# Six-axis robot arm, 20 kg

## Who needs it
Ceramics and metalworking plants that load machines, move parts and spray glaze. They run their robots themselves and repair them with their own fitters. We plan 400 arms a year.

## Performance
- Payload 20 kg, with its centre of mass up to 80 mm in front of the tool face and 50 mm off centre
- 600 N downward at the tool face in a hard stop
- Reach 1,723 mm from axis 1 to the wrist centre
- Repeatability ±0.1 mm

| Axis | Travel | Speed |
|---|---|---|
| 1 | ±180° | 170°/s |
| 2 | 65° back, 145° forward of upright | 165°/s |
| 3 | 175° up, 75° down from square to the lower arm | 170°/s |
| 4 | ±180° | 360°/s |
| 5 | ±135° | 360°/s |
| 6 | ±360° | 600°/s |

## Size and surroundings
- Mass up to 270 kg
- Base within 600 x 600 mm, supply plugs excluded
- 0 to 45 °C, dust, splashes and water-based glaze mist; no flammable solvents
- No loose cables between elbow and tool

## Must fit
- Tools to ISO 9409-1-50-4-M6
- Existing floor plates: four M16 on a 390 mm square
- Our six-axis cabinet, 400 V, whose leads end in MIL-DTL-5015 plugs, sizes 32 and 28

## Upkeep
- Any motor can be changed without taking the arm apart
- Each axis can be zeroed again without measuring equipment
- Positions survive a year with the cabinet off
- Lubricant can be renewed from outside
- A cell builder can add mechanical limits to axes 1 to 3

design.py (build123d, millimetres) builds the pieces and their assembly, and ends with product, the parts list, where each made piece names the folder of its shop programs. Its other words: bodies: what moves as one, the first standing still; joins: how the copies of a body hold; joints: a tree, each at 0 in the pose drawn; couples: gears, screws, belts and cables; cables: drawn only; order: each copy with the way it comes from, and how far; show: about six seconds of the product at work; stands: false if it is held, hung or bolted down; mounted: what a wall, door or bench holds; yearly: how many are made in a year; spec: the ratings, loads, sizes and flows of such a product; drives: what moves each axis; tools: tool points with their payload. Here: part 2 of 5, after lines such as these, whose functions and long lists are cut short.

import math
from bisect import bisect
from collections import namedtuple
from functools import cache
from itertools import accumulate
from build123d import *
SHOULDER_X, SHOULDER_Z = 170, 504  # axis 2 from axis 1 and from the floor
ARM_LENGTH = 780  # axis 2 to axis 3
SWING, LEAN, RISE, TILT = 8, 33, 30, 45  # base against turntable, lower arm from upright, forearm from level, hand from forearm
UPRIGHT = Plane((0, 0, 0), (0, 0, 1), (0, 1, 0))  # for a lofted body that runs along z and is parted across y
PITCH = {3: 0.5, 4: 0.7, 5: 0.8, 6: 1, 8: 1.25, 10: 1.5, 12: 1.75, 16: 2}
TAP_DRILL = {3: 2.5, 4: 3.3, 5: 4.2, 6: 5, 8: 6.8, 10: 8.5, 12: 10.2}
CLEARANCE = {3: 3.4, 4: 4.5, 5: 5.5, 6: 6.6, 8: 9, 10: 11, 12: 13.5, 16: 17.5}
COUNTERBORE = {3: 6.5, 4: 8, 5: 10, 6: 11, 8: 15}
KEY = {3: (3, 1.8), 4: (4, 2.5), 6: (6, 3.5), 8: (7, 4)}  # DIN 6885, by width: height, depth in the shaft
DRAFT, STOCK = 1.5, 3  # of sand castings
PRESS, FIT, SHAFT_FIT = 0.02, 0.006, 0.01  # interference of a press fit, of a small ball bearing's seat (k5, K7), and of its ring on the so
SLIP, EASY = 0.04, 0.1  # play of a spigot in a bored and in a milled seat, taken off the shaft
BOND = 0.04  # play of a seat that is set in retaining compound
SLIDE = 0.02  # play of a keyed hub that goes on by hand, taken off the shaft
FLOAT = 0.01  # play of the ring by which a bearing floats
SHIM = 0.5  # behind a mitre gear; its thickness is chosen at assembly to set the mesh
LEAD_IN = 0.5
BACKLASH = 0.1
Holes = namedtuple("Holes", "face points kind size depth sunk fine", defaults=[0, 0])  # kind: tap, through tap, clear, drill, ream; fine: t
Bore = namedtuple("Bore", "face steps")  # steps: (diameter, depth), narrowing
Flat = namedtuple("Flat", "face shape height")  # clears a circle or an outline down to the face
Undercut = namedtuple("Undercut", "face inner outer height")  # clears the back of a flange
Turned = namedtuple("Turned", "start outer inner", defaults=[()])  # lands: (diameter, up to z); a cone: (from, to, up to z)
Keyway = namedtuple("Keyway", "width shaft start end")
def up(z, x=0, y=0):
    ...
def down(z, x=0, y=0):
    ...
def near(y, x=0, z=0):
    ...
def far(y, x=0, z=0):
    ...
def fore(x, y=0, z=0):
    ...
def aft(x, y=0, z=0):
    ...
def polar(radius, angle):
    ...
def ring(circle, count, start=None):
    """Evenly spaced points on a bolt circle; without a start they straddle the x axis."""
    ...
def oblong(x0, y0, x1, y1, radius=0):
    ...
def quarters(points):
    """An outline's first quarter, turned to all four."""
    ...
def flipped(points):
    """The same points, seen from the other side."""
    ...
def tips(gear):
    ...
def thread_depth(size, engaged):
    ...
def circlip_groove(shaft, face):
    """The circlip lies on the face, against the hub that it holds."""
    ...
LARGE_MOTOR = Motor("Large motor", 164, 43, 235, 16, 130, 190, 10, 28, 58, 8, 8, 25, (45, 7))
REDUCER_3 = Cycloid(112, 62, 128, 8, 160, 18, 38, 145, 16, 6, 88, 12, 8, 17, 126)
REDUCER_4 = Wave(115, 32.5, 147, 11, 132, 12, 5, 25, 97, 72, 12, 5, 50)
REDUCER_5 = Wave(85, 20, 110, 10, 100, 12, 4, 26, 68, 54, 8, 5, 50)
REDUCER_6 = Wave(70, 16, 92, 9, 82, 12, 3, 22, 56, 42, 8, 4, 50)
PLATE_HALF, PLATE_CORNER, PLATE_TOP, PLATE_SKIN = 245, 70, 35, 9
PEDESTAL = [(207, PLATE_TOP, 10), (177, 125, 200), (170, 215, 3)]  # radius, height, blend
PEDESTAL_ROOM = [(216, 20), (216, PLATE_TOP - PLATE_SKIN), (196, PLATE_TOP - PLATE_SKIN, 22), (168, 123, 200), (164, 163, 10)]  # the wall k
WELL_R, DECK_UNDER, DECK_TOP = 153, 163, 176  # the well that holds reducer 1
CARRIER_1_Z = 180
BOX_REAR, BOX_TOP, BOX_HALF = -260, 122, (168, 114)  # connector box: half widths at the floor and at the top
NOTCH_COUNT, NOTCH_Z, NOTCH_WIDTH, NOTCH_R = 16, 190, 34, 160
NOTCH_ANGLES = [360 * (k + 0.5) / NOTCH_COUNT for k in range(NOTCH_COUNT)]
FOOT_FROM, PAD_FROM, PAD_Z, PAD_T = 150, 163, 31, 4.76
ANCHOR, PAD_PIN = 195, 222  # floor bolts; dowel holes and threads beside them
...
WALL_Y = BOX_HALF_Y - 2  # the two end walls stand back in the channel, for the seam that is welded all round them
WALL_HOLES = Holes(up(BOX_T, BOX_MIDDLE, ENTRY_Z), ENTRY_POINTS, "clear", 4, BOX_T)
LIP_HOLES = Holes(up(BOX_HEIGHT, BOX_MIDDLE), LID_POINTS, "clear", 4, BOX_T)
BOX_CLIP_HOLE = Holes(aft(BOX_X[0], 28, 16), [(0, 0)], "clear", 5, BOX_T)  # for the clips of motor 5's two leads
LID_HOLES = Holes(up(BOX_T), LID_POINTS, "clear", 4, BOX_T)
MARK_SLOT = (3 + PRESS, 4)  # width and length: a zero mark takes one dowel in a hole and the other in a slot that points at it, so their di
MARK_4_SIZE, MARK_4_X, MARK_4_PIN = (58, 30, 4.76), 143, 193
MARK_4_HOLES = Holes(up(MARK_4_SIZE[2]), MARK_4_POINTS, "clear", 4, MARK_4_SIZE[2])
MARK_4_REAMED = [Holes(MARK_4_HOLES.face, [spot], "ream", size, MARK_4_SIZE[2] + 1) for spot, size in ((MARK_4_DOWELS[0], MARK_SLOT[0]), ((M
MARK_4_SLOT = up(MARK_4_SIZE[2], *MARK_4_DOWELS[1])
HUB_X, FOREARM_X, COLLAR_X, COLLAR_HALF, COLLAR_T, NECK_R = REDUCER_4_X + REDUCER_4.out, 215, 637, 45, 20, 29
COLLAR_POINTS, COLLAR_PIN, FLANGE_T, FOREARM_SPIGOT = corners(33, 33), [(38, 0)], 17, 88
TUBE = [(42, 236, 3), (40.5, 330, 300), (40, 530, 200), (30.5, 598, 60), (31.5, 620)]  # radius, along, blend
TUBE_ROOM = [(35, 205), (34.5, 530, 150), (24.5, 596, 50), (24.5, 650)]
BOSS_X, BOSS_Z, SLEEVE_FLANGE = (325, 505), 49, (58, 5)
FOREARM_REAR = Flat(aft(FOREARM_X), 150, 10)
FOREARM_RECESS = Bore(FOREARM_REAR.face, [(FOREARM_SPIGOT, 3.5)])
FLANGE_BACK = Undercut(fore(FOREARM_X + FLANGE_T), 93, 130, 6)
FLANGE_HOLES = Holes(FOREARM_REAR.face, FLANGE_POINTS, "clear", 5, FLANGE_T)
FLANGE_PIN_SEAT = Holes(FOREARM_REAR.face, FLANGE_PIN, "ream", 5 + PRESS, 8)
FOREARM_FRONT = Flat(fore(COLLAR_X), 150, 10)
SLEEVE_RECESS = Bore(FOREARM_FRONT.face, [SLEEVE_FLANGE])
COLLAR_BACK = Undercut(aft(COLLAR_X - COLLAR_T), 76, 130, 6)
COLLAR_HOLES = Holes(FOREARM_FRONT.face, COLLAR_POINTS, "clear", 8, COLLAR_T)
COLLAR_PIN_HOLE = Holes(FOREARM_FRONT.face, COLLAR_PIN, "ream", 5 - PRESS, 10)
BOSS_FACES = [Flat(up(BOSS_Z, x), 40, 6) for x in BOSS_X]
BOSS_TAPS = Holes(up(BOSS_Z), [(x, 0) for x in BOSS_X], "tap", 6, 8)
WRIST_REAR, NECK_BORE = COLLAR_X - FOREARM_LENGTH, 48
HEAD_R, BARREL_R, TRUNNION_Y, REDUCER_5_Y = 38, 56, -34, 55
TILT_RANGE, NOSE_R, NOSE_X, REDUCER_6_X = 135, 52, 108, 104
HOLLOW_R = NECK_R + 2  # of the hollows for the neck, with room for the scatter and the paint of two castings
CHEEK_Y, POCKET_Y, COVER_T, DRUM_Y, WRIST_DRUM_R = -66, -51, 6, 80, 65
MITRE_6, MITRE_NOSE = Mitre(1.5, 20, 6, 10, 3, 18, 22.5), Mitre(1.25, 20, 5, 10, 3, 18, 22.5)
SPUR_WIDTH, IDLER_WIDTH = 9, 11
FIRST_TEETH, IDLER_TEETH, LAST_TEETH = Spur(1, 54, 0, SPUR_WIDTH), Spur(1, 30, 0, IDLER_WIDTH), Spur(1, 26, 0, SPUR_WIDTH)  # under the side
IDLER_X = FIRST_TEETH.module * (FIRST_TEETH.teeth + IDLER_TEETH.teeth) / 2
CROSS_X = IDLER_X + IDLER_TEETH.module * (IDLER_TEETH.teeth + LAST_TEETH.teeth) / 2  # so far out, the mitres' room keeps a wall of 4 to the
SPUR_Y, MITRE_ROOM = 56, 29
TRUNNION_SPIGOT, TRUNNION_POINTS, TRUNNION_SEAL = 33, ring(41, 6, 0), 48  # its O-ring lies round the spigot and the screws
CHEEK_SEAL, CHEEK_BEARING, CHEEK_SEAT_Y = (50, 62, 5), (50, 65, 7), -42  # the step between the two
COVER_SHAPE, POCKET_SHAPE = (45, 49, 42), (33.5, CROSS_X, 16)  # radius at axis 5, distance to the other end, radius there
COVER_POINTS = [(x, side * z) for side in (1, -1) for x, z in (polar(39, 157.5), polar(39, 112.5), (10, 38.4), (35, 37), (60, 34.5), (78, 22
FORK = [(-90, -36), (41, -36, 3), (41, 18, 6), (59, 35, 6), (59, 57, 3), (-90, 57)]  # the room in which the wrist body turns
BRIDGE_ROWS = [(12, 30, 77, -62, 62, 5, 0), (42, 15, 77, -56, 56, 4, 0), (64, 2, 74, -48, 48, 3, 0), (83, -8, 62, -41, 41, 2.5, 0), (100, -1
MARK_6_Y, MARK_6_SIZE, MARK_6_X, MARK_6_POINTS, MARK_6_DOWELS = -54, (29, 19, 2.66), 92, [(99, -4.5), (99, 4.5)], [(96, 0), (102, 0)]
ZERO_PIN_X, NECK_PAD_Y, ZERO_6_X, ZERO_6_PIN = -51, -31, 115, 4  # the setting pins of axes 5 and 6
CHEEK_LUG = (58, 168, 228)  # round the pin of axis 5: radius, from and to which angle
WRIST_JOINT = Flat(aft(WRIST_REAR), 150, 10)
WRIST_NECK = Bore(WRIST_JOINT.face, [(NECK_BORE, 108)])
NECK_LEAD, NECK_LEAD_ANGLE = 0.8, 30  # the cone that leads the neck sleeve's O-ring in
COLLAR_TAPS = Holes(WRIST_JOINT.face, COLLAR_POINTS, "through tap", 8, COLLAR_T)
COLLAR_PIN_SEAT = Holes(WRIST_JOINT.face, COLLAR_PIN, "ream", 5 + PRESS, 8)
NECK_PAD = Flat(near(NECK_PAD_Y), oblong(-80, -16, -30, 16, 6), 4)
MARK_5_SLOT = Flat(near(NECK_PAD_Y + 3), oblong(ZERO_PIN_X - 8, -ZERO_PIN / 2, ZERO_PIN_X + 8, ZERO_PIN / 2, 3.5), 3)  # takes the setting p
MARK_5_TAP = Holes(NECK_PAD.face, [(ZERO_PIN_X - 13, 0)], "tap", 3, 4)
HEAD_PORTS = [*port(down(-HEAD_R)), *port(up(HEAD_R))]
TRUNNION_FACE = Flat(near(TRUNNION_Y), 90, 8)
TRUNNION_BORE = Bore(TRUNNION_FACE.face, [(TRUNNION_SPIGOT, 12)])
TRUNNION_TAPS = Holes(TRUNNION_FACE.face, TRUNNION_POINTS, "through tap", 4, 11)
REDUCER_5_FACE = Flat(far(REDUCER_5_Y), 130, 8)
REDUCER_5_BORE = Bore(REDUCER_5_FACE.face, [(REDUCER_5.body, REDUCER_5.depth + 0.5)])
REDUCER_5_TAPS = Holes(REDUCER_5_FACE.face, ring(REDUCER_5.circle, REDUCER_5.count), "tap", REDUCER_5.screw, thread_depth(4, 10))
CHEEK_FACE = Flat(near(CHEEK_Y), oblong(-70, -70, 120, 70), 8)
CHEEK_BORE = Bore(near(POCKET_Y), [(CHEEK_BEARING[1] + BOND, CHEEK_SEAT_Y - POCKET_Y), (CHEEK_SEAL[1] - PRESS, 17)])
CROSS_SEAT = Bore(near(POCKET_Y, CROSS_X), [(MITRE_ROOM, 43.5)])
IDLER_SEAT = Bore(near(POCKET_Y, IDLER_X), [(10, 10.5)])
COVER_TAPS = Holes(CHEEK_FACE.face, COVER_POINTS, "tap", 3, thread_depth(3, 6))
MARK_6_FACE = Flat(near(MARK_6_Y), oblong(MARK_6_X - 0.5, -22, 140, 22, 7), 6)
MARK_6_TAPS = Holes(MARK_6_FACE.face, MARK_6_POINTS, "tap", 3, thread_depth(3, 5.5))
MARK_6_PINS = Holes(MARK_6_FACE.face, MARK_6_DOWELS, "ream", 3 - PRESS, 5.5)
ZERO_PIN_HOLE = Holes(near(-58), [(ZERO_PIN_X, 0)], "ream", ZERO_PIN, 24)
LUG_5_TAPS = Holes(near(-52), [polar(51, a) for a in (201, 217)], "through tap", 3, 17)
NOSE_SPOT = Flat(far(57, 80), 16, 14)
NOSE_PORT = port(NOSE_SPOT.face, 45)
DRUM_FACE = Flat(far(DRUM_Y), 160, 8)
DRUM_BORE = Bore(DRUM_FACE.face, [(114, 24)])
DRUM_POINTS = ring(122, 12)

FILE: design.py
DRUM_TAPS = Holes(DRUM_FACE.face, DRUM_POINTS, "tap", 4, thread_depth(4, 10))
NOSE_FACE = Flat(fore(NOSE_X), 130, 8)
NOSE_BORE = Bore(NOSE_FACE.face, [(REDUCER_6.flange + 1, NOSE_X - REDUCER_6_X), (REDUCER_6.body, NOSE_X - REDUCER_6_X + REDUCER_6.depth + 0.5), (MITRE_ROOM, NOSE_X - CROSS_X - 7)])
REDUCER_6_TAPS = Holes(fore(REDUCER_6_X), ring(REDUCER_6.circle, REDUCER_6.count), "tap", REDUCER_6.screw, thread_depth(3, 7))
NOSE_TAPS = [Holes(Plane((100, *polar(NOSE_R, a)), (1, 0, 0), (0, *polar(1, a))), [(0, 0)], "tap", 4, 5) for a in (120, 150, 210, 240)]  # for a tool's cable clips

NECK_SLEEVE = Turned(41, [(NECK_BORE - SLIP, -WRIST_REAR), (SLEEVE_FLANGE[0] - SLIP, SLEEVE_FLANGE[1] - WRIST_REAR)], [(37 + BOND, 48), (33, 51), (40 - PRESS, 59), (42, SLEEVE_FLANGE[1] - WRIST_REAR)])
SLEEVE_GROOVE = Undercut(up(48), 45, NECK_BORE + 2, 3)  # its O-ring shuts the gap round the sleeve
CROSS_BEARINGS = (23, 45)  # 6900, from the cones' apex; clearance C3, for both rings are tight
CROSS_BORES = [(22 - FIT, CROSS_BEARINGS[0] + 6), (19, CROSS_BEARINGS[1])]
# The trunnion's flange closes on its O-ring. The cheek's seal goes on afterwards, back first over the cone, and then the bearing
JOURNAL = CHEEK_BEARING[0] - FLOAT
TRUNNION = Turned(23, [(TRUNNION_SPIGOT - SLIP, -TRUNNION_Y), (60, 2 - TRUNNION_Y), (JOURNAL, CHEEK_BEARING[2] - CHEEK_SEAT_Y), (JOURNAL, 48, -POCKET_Y)], [*CROSS_BORES, (22 - FIT, -POCKET_Y)])
TRUNNION_HOLES = Holes(up(-POCKET_Y), TRUNNION_POINTS, "clear", 4, TRUNNION_Y - POCKET_Y)
CARTRIDGE = Turned(23, [(MITRE_ROOM - BOND, -POCKET_Y), (31.5, 2.5 - POCKET_Y)], [*CROSS_BORES, (22 - FIT, 2.5 - POCKET_Y)])
CROSS_SHAFT = Turned(11.7, [(10 - SLIDE, MITRE_6.back), (10 + SHAFT_FIT, CROSS_BEARINGS[0] + 6), (12.5, CROSS_BEARINGS[1]), (10 + SHAFT_FIT, -POCKET_Y), (10 - SLIDE, SPUR_Y + SPUR_WIDTH + 2.6)])
CROSS_KEYS = [Keyway(3, 10, 13.5, 21.5), Keyway(3, 10, SPUR_Y - 3.5, SPUR_Y + SPUR_WIDTH - 0.5)]
CROSS_GROOVE = circlip_groove(10, up(SPUR_Y + SPUR_WIDTH))
SPUR_HUB = SHIM - POCKET_Y - SPUR_Y  # a spur gear's hub reaches back to a shim on the cross shaft's outer bearing
FIRST_GEAR, LAST_GEAR = (Turned(SPUR_HUB, [(GEAR_HUB, 0), (tips(teeth), SPUR_WIDTH)], [(10, SPUR_WIDTH)]) for teeth in (FIRST_TEETH, LAST_TEETH))
SPUR_KEYWAY = Keyway(3, 10, SPUR_HUB, SPUR_WIDTH)
FIRST_GEAR_TAPS = Holes(up(SPUR_WIDTH), PULLER_POINTS, "through tap", 4, SPUR_WIDTH)
# The idler takes both tooth forces, 320 N at the peak. It runs on two bearings, on a pin that is pressed into the housing; a shim keeps the circlip off their outer rings
IDLER_BEARINGS, IDLER_SHIM, IDLER_LIP = (4.5, 9.5), 14.5, 1  # from the floor of the gears' room
IDLER_GEAR = Turned(0, [(tips(IDLER_TEETH), IDLER_WIDTH)], [(16, IDLER_LIP), (19 + BOND, IDLER_WIDTH)])
IDLER_PIN = Turned(-10, [(10 + PRESS, 0), (15, 2.5), (12.5, IDLER_BEARINGS[0]), (10 + FIT, IDLER_SHIM + 3)])
IDLER_GROOVE = circlip_groove(10, up(IDLER_SHIM + SHIM))
COVER_EDGE = 2
COVER_HOLES = Holes(up(COVER_T), COVER_POINTS, "clear", 3, COVER_T, 3.3)
COVER_RELIEFS = [Flat(down(2, x), 18, 2) for x in (0, IDLER_X, CROSS_X)]  # over the ends of the cross shafts and the idler's pin
MARK_6_HOLES = Holes(up(MARK_6_SIZE[2]), MARK_6_POINTS, "clear", 3, MARK_6_SIZE[2])
MARK_6_REAMED = [Holes(MARK_6_HOLES.face, [spot], "ream", size, MARK_6_SIZE[2] + 1) for spot, size in ((MARK_6_DOWELS[0], MARK_SLOT[0]), ((ZERO_6_X, 0), ZERO_6_PIN))]
MARK_6_SLOT = up(MARK_6_SIZE[2], *MARK_6_DOWELS[1])
DRUM_COVER = Turned(-2.5, [(114 - EASY, 0), (2 * WRIST_DRUM_R, 6), (108, 100, 12)], [(REDUCER_5.out_d, 1), (30, 3)])
DRUM_HOLES = Holes(up(6), DRUM_POINTS, "clear", 4, 6)
OUTPUT_5_HOLES = Holes(up(12), ring(REDUCER_5.out_circle, REDUCER_5.out_count), "clear", REDUCER_5.out_screw, 11, 5.5)
# Tool face to ISO 9409-1-50-4-M6; its own z = 0 is reducer 6's output face
TOOL_FACE = 12
TOOL_FLANGE = Turned(-17, [(106, -2), (106, 96, 4), (63 - PRESS, TOOL_FACE)], [(94, -7), (73, -3), (REDUCER_6.out_d, 0), (20, TOOL_FACE - 6), (31.5, TOOL_FACE)])
OUTPUT_6_HOLES = Holes(up(TOOL_FACE), ring(REDUCER_6.out_circle, REDUCER_6.out_count), "clear", REDUCER_6.out_screw, TOOL_FACE, 6)
TOOL_TAPS = Holes(up(TOOL_FACE), ring(50, 4), "through tap", 6, TOOL_FACE)
TOOL_PIN = Holes(up(TOOL_FACE), [(0, 25)], "ream", 6, 7)
FLANGE_MARK = Holes(aft(-53, 0, ZERO_6_X - REDUCER_6_X - REDUCER_6.out), [(0, 0)], "ream", ZERO_6_PIN, 7)


# ------------------------------------------------------------------ sketches and features that many pieces share
def outline(points, plane=Plane.XY):
    """A polygon; a point's third number rounds that corner."""
    turn = sum(a[0] * b[1] - b[0] * a[1] for a, b in zip(points, [*points[1:], points[0]]))
    with BuildSketch() as sketch:
        Polygon(*[p[:2] for p in (points if turn > 0 else points[::-1])], align=None)
        for x, y, *radius in points:
            if any(radius):
                fillet(sketch.vertices().sort_by_distance((x, y, 0))[0], radius[0])
    return plane * sketch.sketch.face()


def disc(diameter, plane=Plane.XY):
    return Face(Wire.make_circle(diameter / 2, plane))


def lobe(radius, distance, end_radius, plane=Plane.XY):
    """Two circles along x and their tangents."""
    angle = math.degrees(math.acos((radius - end_radius) / distance))
    (x0, y0), (x1, y1) = polar(radius, angle), polar(end_radius, angle)
    with BuildSketch() as sketch:
        with BuildLine():
            ThreePointArc((x0, y0), (-radius, 0), (x0, -y0))
            Line((x0, -y0), (distance + x1, -y1))
            ThreePointArc((distance + x1, -y1), (distance + end_radius, 0), (distance + x1, y1))
            Line((distance + x1, y1), (x0, y0))
        make_face()
    return plane * sketch.sketch.face()


def spin(points, plane=Plane.XY, mode=Mode.ADD):
    """Revolves a half section (radius, height) about the plane's z axis."""
    section = outline(points, Plane(plane.origin, plane.x_dir, -plane.y_dir))
    revolve(section, Axis(plane.origin, plane.z_dir), mode=mode)


def draw(face, ahead, behind=0, draft=DRAFT, mode=Mode.ADD):
    """Extrudes an outline with draft, to both sides of its plane."""
    extrude(face, ahead, taper=draft, mode=mode)
    if behind:
        extrude(-face, behind, taper=draft, mode=mode)


def edge_break(step):
    """A shoulder keeps a flat as wide as the tool's nose; a lower step is all chamfer."""
    return min(LEAD_IN, step - 0.45) if step > 0.6 else step


def contour(piece, side):
    """The (radius, z) points along a turned piece's outside (side 1) or bore (side -1), with each outer corner broken."""
    points, z = [], piece.start
    for *diameters, end in piece.outer if side > 0 else piece.inner:
        for point in ((diameters[0] / 2, z), (diameters[-1] / 2, end)):
            if point not in points:
                points.append(point)
        z = end
    blind = z < piece.outer[-1][-1]
    path, broken = [(points[0][0] - 9 * side, piece.start), *points, (0 if blind else points[-1][0] - 9 * side, z)], []
    for (ra, za), (r, z), (rb, zb) in zip(path, path[1:], path[2:]):
        if side < 0 and r <= 4.5:  # a drilled hole
            broken.append((r, z))
        elif za == z and rb == r and (r - ra) * side > 0:
            edge = edge_break(abs(r - ra))
            broken += [(r - side * edge, z), (r, z + edge)]
        elif zb == z and ra == r and (r - rb) * side > 0:
            edge = edge_break(abs(r - rb))
            broken += [(r, z - edge), (r - side * edge, z)]
        else:
            broken.append((r, z))
    return list(dict.fromkeys((round(r, 4), round(z, 4)) for r, z in broken))


def turn(piece):
    outside = contour(piece, 1)
    bore = contour(piece, -1) if piece.inner else [(0, piece.start)]
    back = [(0, outside[-1][1]), (0, bore[-1][1])] if bore[-1][1] < outside[-1][1] else []
    spin([*outside, *dict.fromkeys([*back, *bore[::-1]])])


def drilled_depth(holes):
    """How far a hole's full diameter goes: a blind one is drilled on under its tap or reamer."""
    return holes.depth + {"tap": 2 * PITCH.get(holes.size, 0), "ream": 1}.get(holes.kind, 0)


def drill_size(holes):
    if holes.kind == "ream":
        return round(holes.size) - 0.2
    if holes.fine:
        return holes.size - holes.fine
    return {"tap": TAP_DRILL, "through tap": TAP_DRILL, "clear": CLEARANCE}.get(holes.kind, {}).get(holes.size, holes.size)


def cutters(feature):
    """The room that a machined feature takes."""
    with BuildPart() as room:
        if isinstance(feature, Flat):
            extrude(outline(feature.shape) if isinstance(feature.shape, list) else disc(feature.shape), feature.height)
        elif isinstance(feature, Undercut):
            spin(oblong(feature.inner / 2, 0, feature.outer / 2, feature.height))
        elif isinstance(feature, Bore):
            mouth, top = feature.steps[0][0] / 2, -LEAD_IN
            points = [(0, 0), (mouth + LEAD_IN, 0)]
            for diameter, depth in feature.steps:
                points += [(diameter / 2, top), (diameter / 2, -depth)]
                top = -depth
            spin([*points, (0, top)])
        else:
            r, bottom = drill_size(feature) / 2, drilled_depth(feature)
            wide = r if feature.kind in ("clear", "drill") else feature.size / 2
            sunk = [(COUNTERBORE[feature.size] / 2, 0), (COUNTERBORE[feature.size] / 2, -feature.sunk)] if feature.sunk else []
            if feature.kind in ("tap", "ream"):
                end = [(wide, -feature.depth), (r, -feature.depth), (r, -bottom), (0, -bottom - 0.6 * r)]
            else:
                end = [(wide, -bottom), (0, -bottom - 0.6 * r * (feature.kind == "drill"))]
            spin([(0, 0), *sunk, (wide, -feature.sunk), *end])
    return [feature.face.location * Pos(*point) * room.part.solid() for point in getattr(feature, "points", [(0, 0)])]


def machine(*features):
    """Cuts the features of one set-up."""
    if features:
        add([room for feature in features for room in cutters(feature)], mode=Mode.SUBTRACT)


def half_gap(module, teeth, radius):
    """Half the angle of an involute tooth gap at that radius, in radians."""
    pitch, pressure = module * teeth / 2, math.radians(20)
    angle = math.acos(min(1, pitch * math.cos(pressure) / radius))
    return (math.pi * module + BACKLASH) / (4 * pitch) - math.tan(pressure) + pressure + math.tan(angle) - angle


def hob(gear):
    """Cuts a spur gear's gaps; a tooth stands on +x."""
    m, pitch = gear.module, gear.module * gear.teeth / 2
    form = max(pitch - m, pitch * math.cos(math.radians(20)))
    flank = [polar(r, math.degrees(half_gap(m, gear.teeth, r))) for r in (form, pitch + 0.1 * m, pitch + 1.1 * m)]
    root = (pitch - 1.25 * m, 0.75 * flank[0][1])
    with BuildSketch() as gap:
        with BuildLine():
            ThreePointArc(*flank)
            ThreePointArc(*flipped(flank))
            Polyline(flank[0], root, *flipped([root, flank[0]]))
            Line(flank[2], *flipped(flank[2:]))
        make_face()
    prism = Solid.extrude(gap.sketch.face(), (0, 0, gear.end - gear.start))
    add([Pos(0, 0, gear.start) * Rot(0, 0, 360 * (k + 0.5) / gear.teeth) * prism for k in range(gear.teeth)], mode=Mode.SUBTRACT)


def keyway_top(way):
    height, depth = KEY[way.width]
    return way.shaft / 2 - depth + height + 0.2


def broach(way):
    """A hub's keyway, on +x."""
    extrude(outline(oblong(0, -way.width / 2, keyway_top(way), way.width / 2), up(way.start)), way.end - way.start, mode=Mode.SUBTRACT)


def key_seat(way):
    return fore(way.shaft / 2 - KEY[way.width][1], 0, (way.start + way.end) / 2)


def key_shape(width, length, plane=Plane.XY):
    with BuildSketch() as sketch:
        SlotOverall(length, width, rotation=90)
    return plane * sketch.sketch.face()


def sink_key(way, mode):
    """A round-ended key on a shaft's +x side, or its seat."""
    extrude(key_shape(way.width, way.end - way.start, key_seat(way)), KEY[way.width][0], mode=mode)


# ------------------------------------------------------------------ lofted bodies
def cross_section(x, y0, y1, z0, z1, n, mid, slope, side):
    """The outline across X at x: y0 to y1 wide at height mid, z0 to z1 high. n: 2 an ellipse, 3 full, 6 nearly square; (above, below) if they differ. Both halves lean in from mid by slope, the draft."""
    y, half, edges = (y0 + y1) / 2, (y1 - y0) / 2, []
    for high, power in zip((z1 - mid, z0 - mid), n if isinstance(n, tuple) else (n, n)):
        if abs(high) < 1e-6:
            edges.append(Edge.make_line((x, y1, mid), (x, y0, mid)))
            continue
        lean = min(slope * abs(high), 0.6 * half)
        turns = [k * math.pi / 400 for k in range(401)]
        rise = [abs(math.sin(t)) ** (2 / power) if 0 < k < 400 else 0 for k, t in enumerate(turns)]
        fine = [Vector(x, y + (half - lean * r) * math.copysign(abs(math.cos(t)) ** (2 / power), math.cos(t)), mid + high * r) for t, r in zip(turns, rise)]
        run = [0, *accumulate((b - a).length for a, b in zip(fine, fine[1:]))]
        spots = [(bisect(run, s := run[-1] * k / 12) - 1, s) for k in range(1, 12)]
        points = [fine[0], *(fine[i] + (fine[i + 1] - fine[i]) * ((s - run[i]) / (run[i + 1] - run[i])) for i, s in spots), fine[-1]]
        ways = [Vector(0, -lean, way * high).normalized() * (run[-1] / 12) for way in (1, -1)]
        edges.append(Edge.make_spline(points, ways, parameters=list(range(13)), scale=False))
    return Wire([edges[side < 0], Edge.make_line((x, y0, mid), (x, y1, mid))] if side else edges)


def rounded(s, depth, how):
    """Rows that close the end s over depth: a "dome", a barrel about "y" or "z" (which narrows at its tip, for draft), or "flat" with an edge of that radius."""
    x, y0, y1, z0, z1, n, mid = s
    y, out = (y0 + y1) / 2, []
    for f in (0.12, 0.2, 0.3, 0.4, 0.5, 0.6, 0.7, 0.8, 0.87, 0.93, 0.97, 0.99, 1):
        fy, fz = {"dome": (f, f), "y": (1, f), "z": (f, 1 - (1 - f) ** 4 * 1.3), "flat": (1, 1)}[how]
        edge = abs(depth) * (1 - f) * (how == "flat")
        out.append((x + depth * (1 - math.sqrt(1 - f * f)), y + (y0 - y) * fy + edge, y + (y1 - y) * fy - edge, mid + (z0 - mid) * fz + edge, mid + (z1 - mid) * fz - edge, n, mid))
    return out


def even(rows):
    """Rows at even steps, on curves that pass through the given ones and never overshoot them: a loft through uneven sections bulges."""
    flat = [(*r[:5], *(r[5] if isinstance(r[5], tuple) else (r[5], r[5])), r[6]) for r in rows]
    steps = [math.hypot(b[0] - a[0], max(abs(v - u) for u, v in zip(a[1:5], b[1:5]))) for a, b in zip(flat, flat[1:])]
    rates = [[(v - u) / h for u, v in zip(a, b)] for a, b, h in zip(flat, flat[1:], steps)]
    slopes = [rates[0], *([2 * p * q / (p + q) if p * q > 0 else 0 for p, q in zip(a, b)] for a, b in zip(rates, rates[1:])), rates[-1]]
    out, count = [], min(max(round(sum(steps) / 15), 20), 40)
    for i in range(count):
        s, k = i * sum(steps) / (count - 1), 0
        while k < len(steps) - 1 and s > steps[k]:
            s, k = s - steps[k], k + 1
        t, h = s / steps[k], steps[k]
        r = [(1 + 2 * t) * (1 - t) ** 2 * a + t * (1 - t) ** 2 * h * p + t * t * (3 - 2 * t) * b + t * t * (t - 1) * h * q for a, b, p, q in zip(flat[k], flat[k + 1], slopes[k], slopes[k + 1])]
        out.append((*r[:5], (r[5], r[6]), r[7]))
    return out


def laid(rows, wall, start, end, past):
    rows = [(*r[:5], r[5] if len(r) > 5 else 2.5, r[6] if len(r) > 6 else (r[3] + r[4]) / 2) for r in rows]
    if wall:
        slope = lambda k, i: (rows[min(k + 1, len(rows) - 1)][i] - rows[max(k - 1, 0)][i]) / (rows[min(k + 1, len(rows) - 1)][0] - rows[max(k - 1, 0)][0])
        rows = [(r[0], *(r[i] + wall * math.hypot(1, slope(k, i)) * (1 if i % 2 else -1) for i in range(1, 5)), *r[5:]) for k, r in enumerate(rows)]
    for way, how in ((1, start), (-1, end)):
        first, rest = (rows[0], rows[1:]) if way > 0 else (rows[-1], rows[-2::-1])
        first = (first[0] + way * (wall if how else -past * bool(wall)), *first[1:])
        rows = ((rounded(first, way * max(how[0] - wall, 1), how[1]) if how else [first]) + rest)[::way]
    return even(rows)


def body(rows, wall=0.0, start=None, end=None, side=0, past=1.0, draft=1.5, at=Plane.XY):
    """A smooth solid along X through rows (x, y0, y1, z0, z1, n, mid); n and mid may be left off; mid = z0 (a flat bottom) is for solid bodies with square or dome ends only.
    start, end: (depth, "dome", "y", "z" or "flat") closes that end inside the first or last x, round or with an edge radius, and the next row lies further in than depth; None cuts it square and leaves it open.
    With wall: the room inside, which runs past an open end. side: 1 or -1 gives only what lies above or below mid; a room then reaches 1 past it, so that a half shell is the one less the other. at: where X, Y and Z lie."""
    rows = [(*r[:6], r[6] - side * bool(wall)) for r in laid(rows, wall, start, end, past)]
    near = [(rows[max(k - 1, 0)], rows[min(k + 1, len(rows) - 1)]) for k in range(len(rows))]
    steep = [min(math.hypot(1, max(abs(b[1] - a[1]), abs(b[2] - a[2])) / (b[0] - a[0])), 4) for a, b in near]
    return Solid.make_loft([at * cross_section(*r, math.tan(math.radians(draft)) * s, side) for r, s in zip(rows, steep)])


# ------------------------------------------------------------------ the castings, each as poured and as machined
@cache
def base_skin():
    with BuildPart() as skin:
        draw(outline(oblong(-PLATE_HALF, -PLATE_HALF, PLATE_HALF, PLATE_HALF, PLATE_CORNER), up(-STOCK)), PLATE_TOP + STOCK, draft=2)
        fillet(skin.edges().group_by(Axis.Z)[-1], 4)
        top = PEDESTAL[-1][1]
        spin([(0, 20), (225, 20), (225, PLATE_TOP), *PEDESTAL, (WELL_R, top, 3), (WELL_R - 2, DECK_TOP, 6), (102, DECK_TOP, 3),
              (99, CARRIER_1_Z + 7, 2), (0, CARRIER_1_Z + 7)])
        with BuildPart() as box:  # connector box
            loft([outline(oblong(BOX_REAR + lean, -half, -100, half, 10), up(z)) for lean, half, z in zip((0, 3), BOX_HALF, (-STOCK, BOX_TOP))])
            fillet(box.edges().group_by(Axis.Z)[-1], 5)
        with BuildPart() as boss:  # the battery hatch's boss and the rib over the grease outlet
            draw(outline(oblong(-HATCH_HALF[0] - 7, 150, HATCH_HALF[0] + 7, HATCH_Y + STOCK + 2, 8), up(20)), HATCH_Z + HATCH_HALF[1] - 15)
            fillet(boss.edges().group_by(Axis.Z)[-1], 4)
        draw(Rot(0, 0, OUTLET_1_ANGLE) * outline(oblong(95, -11, WELL_R + 3, 11), up(DECK_TOP - 1)), 6, draft=20)
        for angle in NOTCH_ANGLES:
            notch = outline(oblong(NOTCH_R, -NOTCH_WIDTH / 2, NOTCH_R + 30, NOTCH_WIDTH / 2, 4), up(NOTCH_Z))
            draw(Rot(0, 0, angle) * notch, 30, draft=-2, mode=Mode.SUBTRACT)
    return skin.part


@cache
def base_room():
    """The hollow between the four solid feet, with its core print."""
    edge = PLATE_HALF - 11
    with BuildPart() as room:
        draw(outline(quarters([(edge, FOOT_FROM, 12), (FOOT_FROM, FOOT_FROM, 20), (FOOT_FROM, edge, 12)]), up(-STOCK)), PLATE_TOP - PLATE_SKIN + STOCK, 35, draft=2)
        spin([(0, 20), *PEDESTAL_ROOM, (92, DECK_UNDER), (88, DECK_UNDER - 4), (0, DECK_UNDER - 4)])
        loft([outline(oblong(PANEL_X + 14 + lean, -half, -90, half, 8), up(z)) for lean, half, z in ((0, FOOT_FROM - 2, 15), (2, BOX_HALF[1] - 7, BOX_TOP - 9))])
        draw(outline(oblong(-HATCH_WINDOW[0] - 5, 100, HATCH_WINDOW[0] + 5, HATCH_Y - 12, 6), up(15)), HATCH_Z + HATCH_WINDOW[1] - 12)
    return room.part


@cache
def base_casting():
    with BuildPart() as casting:
        add(base_skin())
        add(base_room(), mode=Mode.SUBTRACT)
    return casting.part


def make_base():
    with BuildPart() as base:
        add(base_casting())
        machine(BASE_FOOT, *BASE_RELIEFS, BASE_UNDER, CARRIER_1_HOLES, TUBE_TAPS, EARTH_TAP, BASE_POST_TAP, ANCHOR_HOLES, FOOT_PINS, FOOT_JACKS)
        machine(*BASE_PADS, BASE_SEAT_FACE, BASE_SEAT, SUMP_1, ZERO_1_SEAT)
        machine(BASE_REBATE, BASE_WINDOW, PANEL_TAPS, OUTER_EARTH_FACE, OUTER_EARTH_TAP)
        machine(HATCH_FACE, HATCH_OPENING, HATCH_TAPS, OUTLET_1_MOUTH, *OUTLET_1, *STOP_1_TAPS)
    return base.part


def horseshoe(inset, plane):
    """The shoulder's ring with the two legs that carry it, seen from the motor's side."""
    radius, touch, feet = RING_R - inset, [], []
    for (x, z), side in zip(RING_FEET, (-1, 1)):
        reach = math.hypot(x - SHOULDER_X, z - SHOULDER_Z)
        angle = math.degrees(math.atan2(z - SHOULDER_Z, x - SHOULDER_X) + side * math.acos(RING_R / reach))
        touch.append(Vector(SHOULDER_X, SHOULDER_Z) + Vector(polar(radius, angle)))
        feet.append(Vector(x, z) - Vector(polar(inset, angle)))
    with BuildSketch() as sketch:
        with BuildLine():
            ThreePointArc(touch[1], (SHOULDER_X, SHOULDER_Z + radius), touch[0])
            Polyline(touch[0], *feet, touch[1])
        make_face()
    return plane * sketch.sketch.face()


def ring_lug(angle, reach, half, y):
    """A lug's outline on the shoulder's ring, at an angle from upright."""
    return Pos(SHOULDER_X, 0, SHOULDER_Z) * Rot(0, angle - 90, 0) * outline([(RING_R - 7, -half - 4), (reach, -half, 6), (reach, half, 6), (RING_R - 7, half + 4)], far(y))

@cache
def turntable_casting():
    axis_2 = far(0, SHOULDER_X, SHOULDER_Z)
    with BuildPart() as casting:
        draw(horseshoe(0, near(0)), -RING_Y[0], RING_Y[1], draft=1)
        fillet([e for e in casting.edges().group_by(Axis.Y)[0] if e.center().Z > 300], 3)
        for angle, reach in RING_LUGS:
            draw(ring_lug(angle, reach, 10, RING_LUG_Y[0]), RING_Y[1] - RING_LUG_Y[0] - 1)
        draw(horseshoe(RING_WALL + 1, near(SHOULDER_WALL[0])), 70, draft=-1, mode=Mode.SUBTRACT)
        draw(-horseshoe(RING_WALL, near(SHOULDER_WALL[1])), 40, draft=-1, mode=Mode.SUBTRACT)
        draw(outline(oblong(-86, -86, 86, 86, 12), near(SHOULDER_WALL[0] + 1, SHOULDER_X, SHOULDER_Z)), 1 + SHOULDER_WALL[0] - MOTOR_2_Y + STOCK, draft=5)
        spin([(0, 50), (113, 50), (110, CASE_2_Y + STOCK), (0, CASE_2_Y + STOCK)], axis_2)  # reducer 2's boss and its ribs
        for angle, reach in ((0, 146), (60, 146), (120, 146), (180, 146), (270, 215)):
            draw(Pos(SHOULDER_X, 0, SHOULDER_Z) * Rot(0, -angle, 0) * outline(oblong(100, -5, reach, 5), far(50)), RING_Y[1] - 54)
        spin([(0, 30), (62, 30), (62, 59), (103, 59, 3), (103, 70, 3), (82, 72), (82, 110), (0, 110)], axis_2, Mode.SUBTRACT)
        for x, z in MOTOR_2_TAPS.points:  # bosses that keep motor 2's threads out of the grease
            extrude(disc(24, far(55, SHOULDER_X + x, SHOULDER_Z + z)), 20)
        for foot in (REAR_FOOT, FRONT_FOOT):
            add(body([(*row, 0) for row in foot], at=UPRIGHT))
        draw(outline(WINDOW_RIM, near(SHOULDER_WALL[0] + 1)), 7, RING_Y[1] - SHOULDER_WALL[0] - 3, draft=3)
        extrude(outline(CABLE_WINDOW, near(RING_Y[1])), 55, mode=Mode.SUBTRACT)
        draw(ring_lug(-LEAN, ZERO_2_R + 11, 11, RING_LUG_Y[0]), RING_LUG_Y[1] - RING_LUG_Y[0])
        spin([(0, RIM_Z[0] - 8), (190, RIM_Z[0] - 0.5), *DISC, (0, TABLE_TOP + 3)])
        # motor 1's column and pad
        spin([(0, 290), (68, 290), (62, 312, 20), (64, 345, 20), (76, MOTOR_1_Z - 10), (0, MOTOR_1_Z - 10)], up(0, *MOTOR_1_XY))
        half = LARGE_MOTOR.frame / 2 + 2
        extrude(outline(oblong(-half, -half, half, half, 12), up(MOTOR_1_Z - MOTOR_1_PAD, *MOTOR_1_XY)), MOTOR_1_PAD + STOCK)
        # the underside, with the boss round the pinion
        spin(DISC_ROOM, mode=Mode.SUBTRACT)
        with BuildPart():  # the rim block's pad
            draw(outline(oblong(-BAR_SIZE[0] / 2 - 4, -15, BAR_SIZE[0] / 2 + 4, 15, 4), near(BAR_Y + 33, 0, BAR_Z)), 33 + STOCK + 1, draft=3)
            extrude(disc(2 * 183), TABLE_TOP, mode=Mode.SUBTRACT)
        for side in (1, -1):  # the pegs' lugs
            draw(outline(oblong(side * (PEG_X - PEG_LUG), PEG_Z - 9.5, side * (RIM_R + 1), RIM_Z[1] + 1, 2), near(0)), 12, 12, draft=2)
        spin([(0, 246), (40, 246, 6), (44, 292), (0, 292)], up(0, *MOTOR_1_XY))
        spin([(0, 275), (15, 275, 3), (16, 291), (0, 291)], up(0, HOSE_SPOT.face.origin.X, HOSE_SPOT.face.origin.Y))
        spin([(0, 256), (10, 256, 3), (12, 291), (0, 291)], up(0, *ZERO_1_XY))
        spin([(0, 278), (9, 278, 3), (10, 291), (0, 291)], up(0, *POSTS["Short"][:2]))
        draw(outline(DOG, up(205)), 56, draft=-2)
        with BuildPart():
            for y0, y1 in FOOT_RIBS:
                extrude(outline(oblong(40, y0, RIM_R, y1), up(FOOT_RIB_Z)), 290 - FOOT_RIB_Z)
            spin([(0, FOOT_RIB_Z), (197, FOOT_RIB_Z), (197, 253), (184, 260), (182, 290), (0, 290)], mode=Mode.INTERSECT)
        draw(outline(oblong(86, 290, 128, 304), near(0)), 76, 30)  # the pad before the cable window
        spin([(0, 200), (140, 200), (140, CASE_1_Z - 2 * STOCK + 0.5), (96, CASE_1_Z - 2 * STOCK + 0.5), (96, 288, 6), (64, 288, 5), (60, 276, 2), (47, 276), (46, 287), (37, 289), (37, 297), (29, 297), (29, 320), (0, 320)], mode=Mode.SUBTRACT)
        with BuildPart():  # the gear room's roof is solid under the shoulder
            extrude(outline(oblong(35, -22, 110, 95, 8), up(279)), 11)
            spin(oblong(58, 279, 101, 290), mode=Mode.INTERSECT)
        spin([(0, 258), (29, 258, 5), (30, 303, 4), (50, 303, 6), (54, 345), (62, 362), (62, 390), (0, 390)], up(0, *MOTOR_1_XY), Mode.SUBTRACT)
        draw(outline(oblong(-24, -9, 40, 4), near(0, BRACKET_X, BRACKET_Z)), 5, BRACKET_Y + BRACKET_SIZE[1] + 2)
    return casting.part


def make_turntable():
    with BuildPart() as table:
        add(turntable_casting())
        machine(TABLE_UNDER, TABLE_BORE, CASE_1_TAPS)
        machine(MOTOR_1_FACE, MOTOR_1_BORE, MOTOR_1_TAPS, NIPPLE_1_SPOT, NIPPLE_1_TAP, VENT_1_SPOT, VENT_1_TAP, HOSE_SPOT, HOSE_TAP, BRACKET_FACE, BRACKET_TAPS)
        machine(PAD_FACE, PAD_TAPS, *POST_SPOTS, *POST_TAPS, ZERO_1_HOLE)
        machine(MOTOR_2_FACE, MOTOR_2_BORE, MOTOR_2_TAPS, NIPPLE_2_SPOT, NIPPLE_2_TAP, BAR_FACE, BAR_TAPS)
        machine(CASE_2_FACE, CASE_2_BORE, CASE_2_TAPS, ZERO_2_HOLE, *PEG_FLATS, *PEG_TAPS, CLIP_FACE, CLIP_TAP)
    return table.part


@cache
def arm_skin():
    with BuildPart() as skin:
        add(body(ARM_ROWS, **ARM_ENDS))
        for hub in HUBS:
            r, cap = hub.pad / 2, hub.cap_d / 2
            spin([(0, hub.face - STOCK), (r - 1, hub.face - STOCK, 2), (r + 2, hub.face + 22), (cap + 3, hub.cap - 14), (cap, hub.cap + STOCK, 2), (0, hub.cap + STOCK)], far(0, 0, hub.along))
            recess = hub.reducer.carrier / 2 - STOCK
            spin([(0, hub.face - 9), (recess + 0.5, hub.face - 9), (recess - 0.5, hub.seat - STOCK), (0, hub.seat - STOCK)], far(0, 0, hub.along), Mode.SUBTRACT)
        draw(outline(oblong(-19, -40, 19, 30, 18), near(134, 0, LUG_ALONG)), 134 - LUG_Y + 2, draft=8)  # lug for a buffer that a user may add to axis 2
        draw(outline(MARK_PAD, near(116, 0, ARM_LENGTH)), 116 - MARK_Y + 2, draft=3)  # zero mark pad of axis 3
        top = ARM_LENGTH + OUTLET_R[1]
        draw(outline(oblong(-12, top - 30, 12, top + 1.3, 3), near(ARM_PARTING)), ARM_PARTING - ELBOW_HUB.face - 2, 20)  # boss of the elbow's grease outlet
        with BuildSketch(near(DRAIN_BOSS_Y)):
            with Locations(*DRAINS.points):
                Circle(DRAIN_BOSS / 2)
        extrude(amount=14, taper=-10)
    return skin.part


@cache
def arm_room():
    """The lower arm's core."""
    with BuildPart() as room:
        add(body(ARM_ROWS, ARM_WALL, **ARM_ENDS))
        for hub in HUBS:
            axis, r, opening = far(0, 0, hub.along), hub.reducer.carrier / 2, hub.opening / 2
            spin([(0, hub.face), (r + 12, hub.face), (r + 9, hub.seat + 8), (opening - 4, hub.web + STOCK), (0, hub.web + STOCK)], axis, Mode.SUBTRACT)
            spin([(0, hub.cap - 13), (opening + 17, hub.cap - 13), (opening + 22, hub.cap + 2), (0, hub.cap + 2)], axis, Mode.SUBTRACT)
            spin([(0, hub.cap - 20), (opening, hub.cap - 20), (opening, hub.cap + STOCK), (opening - 3, hub.cap + 45), (0, hub.cap + 45)], axis)
        draw(outline(oblong(-14, -12, 14, 24, 10), near(139, 0, LUG_ALONG)), 12, draft=-10, mode=Mode.SUBTRACT)
        for angle in HUB_RIBS:
            rib = oblong(-HUB_RIB_T / 2, SHOULDER_HUB.opening / 2 + 3, HUB_RIB_T / 2, 240, 2)
            extrude(Rot(0, angle, 0) * outline(rib, near(SHOULDER_HUB.face)), SHOULDER_HUB.face - SHOULDER_HUB.cap, mode=Mode.SUBTRACT)
        for hub, reach, angle in zip(HUBS, OUTLET_R, OUTLET_ANGLES):  # the rib that a grease outlet is drilled through
            rib = Pos(0, 0, hub.along) * Rot(0, angle, 0) * outline(oblong(-9, hub.opening / 2 - 10, 9, reach), near(hub.face))
            extrude(rib, hub.face - hub.web - 1, mode=Mode.SUBTRACT)
        for along, y in HOLDERS:
            draw(outline(oblong(-22, -10, 22, 10, 5), far(y - HOLDER_WALL, 0, along)), HOLDER_WALL - 1, draft=-10, mode=Mode.SUBTRACT)
    return room.part


@cache
def arm_casting():
    with BuildPart() as casting:
        add(arm_skin())
        add(arm_room(), mode=Mode.SUBTRACT)
    return casting.part


def make_lower_arm():
    with BuildPart() as arm:
        add(arm_casting())
        machine(*HUB_FACES, *HUB_BORES, *SUMPS, LUG_FACE, LUG_TAP, ZERO_2_SLOT, MARK_FACE, MARK_TAPS, ZERO_3_SLOT)
        machine(*CAP_FACES, *HUB_WEBS, *CARRIER_HOLES, *ARM_EARTH_TAPS, *CAP_TAPS, *HOLDER_SPOTS, *HOLDER_SCREW_HOLES, DRAINS, *FAR_HOLES, *OUTLETS[0], *OUTLETS[1])
    return arm.part


def drum_lug(more, y):
    """The outline of the setting pin's lug, grown by more."""
    reach = ZERO_3_R + 9 + more
    return Pos(0, 0, AXIS_3) * Rot(0, -ZERO_3_ANGLE, 0) * outline([(DRUM_R - 9, -13 - more), (reach, -9 - more, 6), (reach, 9 + more, 6), (DRUM_R - 9, 13 + more)], far(y))


@cache
def elbow_casting():
    rear, edge = CASE_REAR - STOCK - 2, CASE_HALF + 2.5
    with BuildPart() as casting:
        draw(outline([(rear, -edge), (CASE_FRONT + 2, -edge, 10), (CASE_FRONT + 2, 60, 14), (90, edge + 1, 14), (rear, edge + 1)], near(0)), CASE_HALF, CASE_HALF)
        fillet([e for face in casting.faces().filter_by(Axis.Y) for e in face.edges() if e.center().X > rear + 5], 5)
        spin([(0, 110), (83, 110), (80, 136, 20), (REDUCER_4.flange / 2, 150, 20), (REDUCER_4.flange / 2, REDUCER_4_X + 2), (0, REDUCER_4_X + 7)], fore(0))
        with BuildSketch(near(0, 0, AXIS_3)) as drum:  # round reducer 3, flat under the wrist motors
            Circle(DRUM_R)
            with Locations((0, DRUM_TOP - AXIS_3)):
                Rectangle(3 * DRUM_R, DRUM_R, align=(Align.CENTER, Align.MIN), mode=Mode.SUBTRACT)
        draw(-drum.sketch.face(), CASE_3_Y - 3)
        spin([(0, 50), (REDUCER_3.flange / 2 + 2, 50), (REDUCER_3.flange / 2 + 1, CASE_3_Y + STOCK), (0, CASE_3_Y + STOCK)], far(0, 0, AXIS_3))
        draw(outline(oblong(-56, -56, 56, 56, 8), near(0, 0, AXIS_3)), STOCK - MOTOR_3_Y, draft=5)
        draw(outline(RIB, near(0)), 30, 60)
        draw(-outline([(60, -170), (92, -174), (138, -84), (60, -84)], near(0)), 12)
        draw(-outline([(92, -168), (116, -126), (92, -120)], near(0)), 58)
        draw(-outline([(108, -158), (142, -162, 4), (146, -142, 4), (122, -128)], near(0)), 56)  # lug for a buffer that a user may add to axis 3
        draw(outline(oblong(rear + 1, 70, 110, BOX_Z + STOCK), near(0)), 42, 32)
        draw(outline(oblong(130, -17, REDUCER_4_X + 1, 17, 3), near(-50)), STOCK - MARK_4_Y - 50)
        draw(drum_lug(0, DRUM_LUG_Y[0]), DRUM_LUG_Y[1] - DRUM_LUG_Y[0])
        draw(outline(oblong(-8, -24, 8, 8, 7), ELBOW_EARTH_FACE.face.offset(-2)), 2 + STOCK, draft=5)
        for spot in FILLER_SPOTS:
            draw(disc(FILLER_BOSS + 1, spot.face.offset(-4)), 6, draft=8)
        # the gear room and the grease room of axis 3
        extrude(outline(CASE_MOUTH, aft(90)), 40, mode=Mode.SUBTRACT)
        with BuildPart(mode=Mode.SUBTRACT):
            extrude(outline([(86, -CASE_ROOM - 3), (127, -CASE_ROOM - 3, 6), (127, 56, 8), (104, CASE_ROOM + 1, 8), (86, CASE_ROOM + 1)], near(0)), CASE_ROOM + 1, both=True)
        spin([(0, 120), (54.5, 120), (54.5, 180), (0, 180)], fore(0), Mode.SUBTRACT)
        spin([(0, -10), (44.5, -10), (44.5, 30), (61, 30), (61, 80), (0, 80)], far(0, 0, AXIS_3), Mode.SUBTRACT)
        spin([(0, 13), (84, 13, 5), (84, 41, 6), (0, 41)], far(0, 0, AXIS_3 - 7), Mode.SUBTRACT)
        for x, z in MOTOR_3_TAPS.points:  # bosses that keep motor 3's threads out of the grease
            spin([(0, 8), (10, 8), (9, 27, 2), (0, 27)], far(0, x, AXIS_3 + z))
    return casting.part


def make_elbow_housing():
    with BuildPart() as elbow:
        add(elbow_casting())
        machine(ELBOW_FRONT, REDUCER_4_BORE, REDUCER_4_TAPS, ELBOW_REAR, PLATE_TAPS, PLATE_PIN_HOLES)
        machine(MOTOR_3_FACE, MOTOR_3_BORE, MOTOR_3_TAPS, NIPPLE_3_SPOT, NIPPLE_3_TAP, *FILLER_SPOTS, FILLER_TAPS, MARK_4_FACE, MARK_4_TAPS, MARK_4_PINS)
        machine(ELBOW_EARTH_FACE, ELBOW_EARTH_TAP, CASE_3_FACE, CASE_3_BORE, CASE_3_TAPS, CASE_3_PINS, ZERO_3_HOLE, BUFFER_3_TAP, BOX_FACE, BOX_TAPS, BOX_EARTH_TAP)
    return elbow.part


def collar(x0, x1):
    """The square flange between forearm and wrist, parted along the middle."""
    with BuildPart() as flange:
        draw(outline(oblong(x0, -COLLAR_HALF - 1, x1, COLLAR_HALF + 1)), COLLAR_HALF, COLLAR_HALF)
        fillet([e for e in flange.edges().filter_by(Axis.X) if abs(e.center().Z) > 1], 12)
    return flange.part


@cache
def forearm_casting():
    with BuildPart() as casting:
        spin([(0, FOREARM_X - 6), (60, FOREARM_X - 2), (60, FOREARM_X + FLANGE_T + 2), *TUBE, (0, TUBE[-1][1])], fore(0))
        add(collar(COLLAR_X - COLLAR_T - STOCK, COLLAR_X + STOCK + 1))
        for x in BOSS_X:  # for a user's hose clamps
            spin([(0, 25), (20, 25), (14, BOSS_Z + 2), (0, BOSS_Z + 2)], up(0, x))
        spin([(0, TUBE_ROOM[0][1]), *TUBE_ROOM, (0, TUBE_ROOM[-1][1])], fore(0), Mode.SUBTRACT)
    return casting.part


def make_forearm():
    with BuildPart() as forearm:
        add(forearm_casting())
        machine(FOREARM_REAR, FOREARM_RECESS, FLANGE_BACK, FLANGE_HOLES, FLANGE_PIN_SEAT)
        machine(FOREARM_FRONT, SLEEVE_RECESS, COLLAR_BACK, COLLAR_HOLES, COLLAR_PIN_HOLE, *BOSS_FACES, BOSS_TAPS)
    return forearm.part


@cache
def wrist_casting():
    with BuildPart() as casting:
        add(collar(WRIST_REAR - STOCK - 1, WRIST_REAR + COLLAR_T))
        for side in (1, -1):  # scallops for the nose at full tilt
            extrude(Rot(0, side * TILT_RANGE, 0) * disc(2 * NOSE_R + 4, fore(60)), 80, mode=Mode.SUBTRACT)
        extrude(disc(2 * NECK_R, aft(0)), -WRIST_REAR)
        draw(outline(oblong(-69, NECK_PAD_Y - 2, -30, 3 - NECK_R)), 8, 8, draft=3)  # the zero mark's pad
        spin([(0, TRUNNION_Y - 5), (HEAD_R - 1, TRUNNION_Y - 2), (HEAD_R, 20, 8), (BARREL_R, 38, 5), (BARREL_R, REDUCER_5_Y + 2), (0, REDUCER_5_Y + 6)], far(0))
        extrude(disc(NECK_BORE - 5, aft(0)), 10 - WRIST_REAR, mode=Mode.SUBTRACT)
        spin([(0, -45), (14, -45), (14, -25), (28, -25, 3), (28, 30, 4), (40, 37), (40, 70), (0, 70)], far(0), Mode.SUBTRACT)
    return casting.part


def make_wrist_body():
    with BuildPart() as wrist:
        add(wrist_casting())
        machine(WRIST_JOINT, WRIST_NECK, COLLAR_TAPS, COLLAR_PIN_SEAT, TRUNNION_FACE, TRUNNION_BORE, TRUNNION_TAPS, NECK_PAD, MARK_5_SLOT, MARK_5_TAP)
        groove(TRUNNION_SEAL, TRUNNION_FACE.face)
        mouth = NECK_BORE / 2 + NECK_LEAD
        spin([(0, 0), (mouth, 0), (0, -mouth / math.tan(math.radians(NECK_LEAD_ANGLE)))], WRIST_JOINT.face, Mode.SUBTRACT)
        machine(REDUCER_5_FACE, REDUCER_5_BORE, REDUCER_5_TAPS, *HEAD_PORTS)
    return wrist.part


@cache
def hand_casting():
    with BuildPart() as casting:
        spin([(0, 30), (NOSE_R - 2, 30), (NOSE_R, 75), (NOSE_R, NOSE_X + 2), (0, NOSE_X + 6)], fore(0))
        add(body(BRIDGE_ROWS))
        spin([(0, 50), (WRIST_DRUM_R, 50), (WRIST_DRUM_R, DRUM_Y + 2), (0, DRUM_Y + 6)], far(0))
        with BuildPart() as cheek:  # under the side cover
            extrude(lobe(*COVER_SHAPE, near(-20)), -20 - CHEEK_Y + 6)
            extrude(outline([(CHEEK_Y - 4, 0), (CHEEK_Y - 2, 60), (0, 60), (0, -60), (CHEEK_Y - 2, -60)], fore(-70)), 190, mode=Mode.INTERSECT)
        reach, first, last = CHEEK_LUG
        with BuildPart():
            spin([(0, -30), (reach, -30), (reach, -46, 5), (44, -56), (0, -56)], far(0))
            extrude(outline([(0, 0), polar(80, first), polar(80, last)], near(0)), 60, mode=Mode.INTERSECT)
        spin([(0, -38), (10, -38), (9, -57, 1), (0, -58)], far(0, ZERO_PIN_X))
        draw(outline(oblong(MARK_6_X - 10, MARK_6_Y - 2.5, NOSE_X + 2, -40)), 11, 11, draft=3)
        draw(outline(FORK), 80, 80, draft=-DRAFT, mode=Mode.SUBTRACT)
        for side in (1, -1):  # the neck lies in these hollows at full tilt
            trough = [(NECK_PAD_Y - 4, 70 * side), (NECK_PAD_Y - 1, -HOLLOW_R * side, HOLLOW_R - 7), (HOLLOW_R, -HOLLOW_R * side, HOLLOW_R - 0.5), (HOLLOW_R + 3, 70 * side)]
            extrude(Rot(0, side * (TILT_RANGE - 180), 0) * outline(trough, fore(0)), 140, mode=Mode.SUBTRACT)
        spin([(0, -80), (28, -80), (28, 0), (54, 56), (54, 95), (0, 95)], far(0), Mode.SUBTRACT)
        spin([(0, 91), (32, 91, 3), (32.5, 125), (0, 125)], fore(0), Mode.SUBTRACT)
    return casting.part

def make_tilting_housing():
    with BuildPart() as hand:
        add(hand_casting())
        machine(CHEEK_FACE)
        extrude(lobe(*POCKET_SHAPE, near(POCKET_Y)), POCKET_Y - CHEEK_Y, mode=Mode.SUBTRACT)
        machine(CHEEK_BORE, CROSS_SEAT, IDLER_SEAT, COVER_TAPS, MARK_6_FACE, MARK_6_TAPS, MARK_6_PINS, ZERO_PIN_HOLE, LUG_5_TAPS)
        machine(DRUM_FACE, DRUM_BORE, DRUM_TAPS, NOSE_SPOT, *NOSE_PORT, NOSE_FACE, NOSE_BORE, REDUCER_6_TAPS, *NOSE_TAPS)
    return hand.part


# ------------------------------------------------------------------ pieces cut from sheet and plate
def make_foot_pad():
    with BuildPart() as pad:
        inner, outer = PAD_FROM + 1, PLATE_HALF - 3
        extrude(outline([(inner, inner, 20), (outer, inner, 3), (outer, outer, PLATE_CORNER - 3), (inner, outer, 3)]), PAD_T)
        with Locations((ANCHOR, ANCHOR)):
            Hole(CLEARANCE[ANCHOR_HOLES.size] / 2)
        for holes in (FOOT_PINS, FOOT_JACKS):
            with Locations(holes.points[0]):
                Hole(CLEARANCE[holes.size] / 2)
    return pad.part


def make_connector_plate():
    with BuildPart() as plate:
        extrude(outline(oblong(-PANEL_HALF[0], -PANEL_HALF[1], *PANEL_HALF, 8)), PANEL_T)
        for inlet in INLETS.values():
            with Locations((inlet.at, 0)):
                Hole(inlet.barrel / 2 + 0.5)
        machine(PANEL_HOLES, *INLET_TAPS, EARTH_BAR_HOLES)
    return plate.part


def make_battery_cover():
    with BuildPart() as cover:
        extrude(outline(oblong(-HATCH_HALF[0], -HATCH_HALF[1], *HATCH_HALF, 7)), PANEL_T)
        machine(HATCH_HOLES, STANDOFF_HOLES)
    return cover.part


def make_battery_gasket():
    with BuildPart() as gasket:
        extrude(outline(oblong(-HATCH_HALF[0], -HATCH_HALF[1], *HATCH_HALF, 7)), GASKET_T)
        extrude(outline(oblong(-HATCH_WINDOW[0], -HATCH_WINDOW[1], *HATCH_WINDOW, 10)), GASKET_T, mode=Mode.SUBTRACT)
        machine(HATCH_HOLES)
    return gasket.part


def make_connector_gasket():
    with BuildPart() as gasket:
        extrude(outline(oblong(-PANEL_HALF[0], -PANEL_HALF[1], *PANEL_HALF, 8)), GASKET_T)
        extrude(outline(oblong(-WINDOW_HALF[0], -WINDOW_HALF[1], *WINDOW_HALF, 10)), GASKET_T, mode=Mode.SUBTRACT)
        machine(PANEL_HOLES)
    return gasket.part


def make_cable_tube_gasket():
    with BuildPart() as gasket:
        extrude(disc(TUBE_FLANGE), GASKET_T)
        Hole(TUBE_SEAT / 2 + 0.2)
        machine(TUBE_HOLES._replace(face=down(0)))
    return gasket.part


def make_side_cover_gasket():
    radius, distance, end_radius = COVER_SHAPE
    with BuildPart() as gasket:
        extrude(lobe(radius - 1, distance, end_radius - 1), GASKET_T)
        extrude(lobe(*POCKET_SHAPE), GASKET_T, mode=Mode.SUBTRACT)
        machine(COVER_HOLES._replace(sunk=0))
    return gasket.part


def make_battery_board():
    with BuildPart() as board:
        with BuildSketch():
            RectangleRounded(*BOARD_SIZE, BOARD_CORNER)
        extrude(amount=BOARD_T)
        machine(BOARD_HOLES, HOLDER_HOLES)
    return board.part


def hub_cap(k):  # half of one: the two close round the laid harness
    d = HUBS[k].cap_d
    with BuildPart() as cap:
        extrude(disc(d - 2), CAP_T)
        Hole(GROMMET_HOLE / 2)
        machine(CAP_HOLES[k])
        extrude(outline(oblong(-d, -d, d, CAP_GAP / 2)), CAP_T, mode=Mode.SUBTRACT)
    return cap.part


def make_shoulder_cap():
    return hub_cap(0)


def make_elbow_cap():
    return hub_cap(1)


def make_cable_box():
    t, inner, outer = BOX_T, BOX_BEND, BOX_BEND + BOX_T
    (x0, x1), h = BOX_X, BOX_HEIGHT
    with BuildPart() as box:
        channel = [(x0, 0, outer), (x1, 0, outer), (x1, h - t, inner), (x1 + BOX_LIP, h - t), (x1 + BOX_LIP, h), (x1 - t, h, outer), (x1 - t, t, inner),
                   (x0 + t, t, inner), (x0 + t, h, outer), (x0 - BOX_LIP, h), (x0 - BOX_LIP, h - t), (x0, h - t, inner)]
        extrude(outline(channel, near(0)), BOX_HALF_Y, both=True)
        machine(*FLOOR_HOLES, LIP_HOLES, BOX_CLIP_HOLE)
    return box.part


def end_wall():
    """Fills the channel's end up to the lid; its ears follow the lips' bends."""
    t, bend, h = BOX_T, BOX_BEND + BOX_T, BOX_HEIGHT
    x0, x1 = BOX_X[0] + t, BOX_X[1] - t
    with BuildSketch() as wall:
        add(outline([(x0, t, BOX_BEND), (x1, t, BOX_BEND), (x1, h - bend), (x1 + 3, h - bend), (x1 + 3, h), (x0 - 3, h), (x0 - 3, h - bend), (x0, h - bend)]))
        with Locations((x0 - bend, h - bend), (x1 + bend, h - bend)):
            Circle(bend, mode=Mode.SUBTRACT)
    return wall.sketch.face()


def make_entry_wall():
    a, b = ENTRY_WINDOW[0] / 2, ENTRY_WINDOW[1] / 2
    with BuildPart() as wall:
        extrude(end_wall(), BOX_T)
        extrude(outline(oblong(-a, -b, a, b, 4), WALL_HOLES.face), -BOX_T, mode=Mode.SUBTRACT)
        machine(WALL_HOLES)
    return wall.part


def make_trunk_wall():
    with BuildPart() as wall:
        extrude(end_wall(), BOX_T)
        with Locations((TRUNK_X, ENTRY_Z)):
            Hole(GROMMET_HOLE / 2)
    return wall.part


def make_lid_gasket():
    a, b = (BOX_X[1] - BOX_X[0]) / 2 - BOX_T, WALL_Y - BOX_T - 3
    with BuildPart() as gasket:
        extrude(outline(oblong(-LID_HALF[0], -LID_HALF[1], *LID_HALF, 4)), GASKET_T)
        extrude(outline(oblong(-a, -b, a, b, 4)), GASKET_T, mode=Mode.SUBTRACT)
        machine(LID_HOLES)
    return gasket.part


def make_harness_bracket():
    (width, foot, height), t = BRACKET_SIZE, BRACKET_T
    with BuildPart() as bracket:
        extrude(outline([(0, 0, BRACKET_BEND + t), (foot, 0), (foot, t), (t, t, BRACKET_BEND), (t, height), (0, height)], fore(0)), width / 2, both=True)
        fillet(bracket.edges().filter_by(Axis.Y).group_by(Axis.Z)[-1], 12)
        extrude(disc(GROMMET_HOLE, far(0, 0, BRACKET_EYE)), t, mode=Mode.SUBTRACT)
        extrude(outline(oblong(-BRACKET_SLOT / 2, BRACKET_EYE, BRACKET_SLOT / 2, height), near(0)), -t, mode=Mode.SUBTRACT)  # the harness drops in from above
        machine(BRACKET_HOLES)
    return bracket.part


def make_cable_box_lid():
    with BuildPart() as lid:
        with BuildSketch():
            RectangleRounded(2 * LID_HALF[0], 2 * LID_HALF[1], 4)
        extrude(amount=BOX_T)
        machine(LID_HOLES)
    return lid.part


def dowel_slot(face, depth):
    width, length = MARK_SLOT
    extrude(key_shape(width, length, face.rotated((0, 0, 90))), -depth, mode=Mode.SUBTRACT)


def make_axis_4_mark():
    length, width, thick = MARK_4_SIZE
    with BuildPart() as mark:
        extrude(outline(oblong(MARK_4_X, -width / 2, MARK_4_X + length, width / 2, 2)), thick)
        machine(MARK_4_HOLES, *MARK_4_REAMED)
        dowel_slot(MARK_4_SLOT, thick)
    return mark.part


def make_axis_6_mark():
    length, width, thick = MARK_6_SIZE
    with BuildPart() as mark:
        extrude(outline(oblong(MARK_6_X, -width / 2, MARK_6_X + length, width / 2, 2)), thick)
        machine(MARK_6_HOLES, *MARK_6_REAMED)
        dowel_slot(MARK_6_SLOT, thick)
    return mark.part
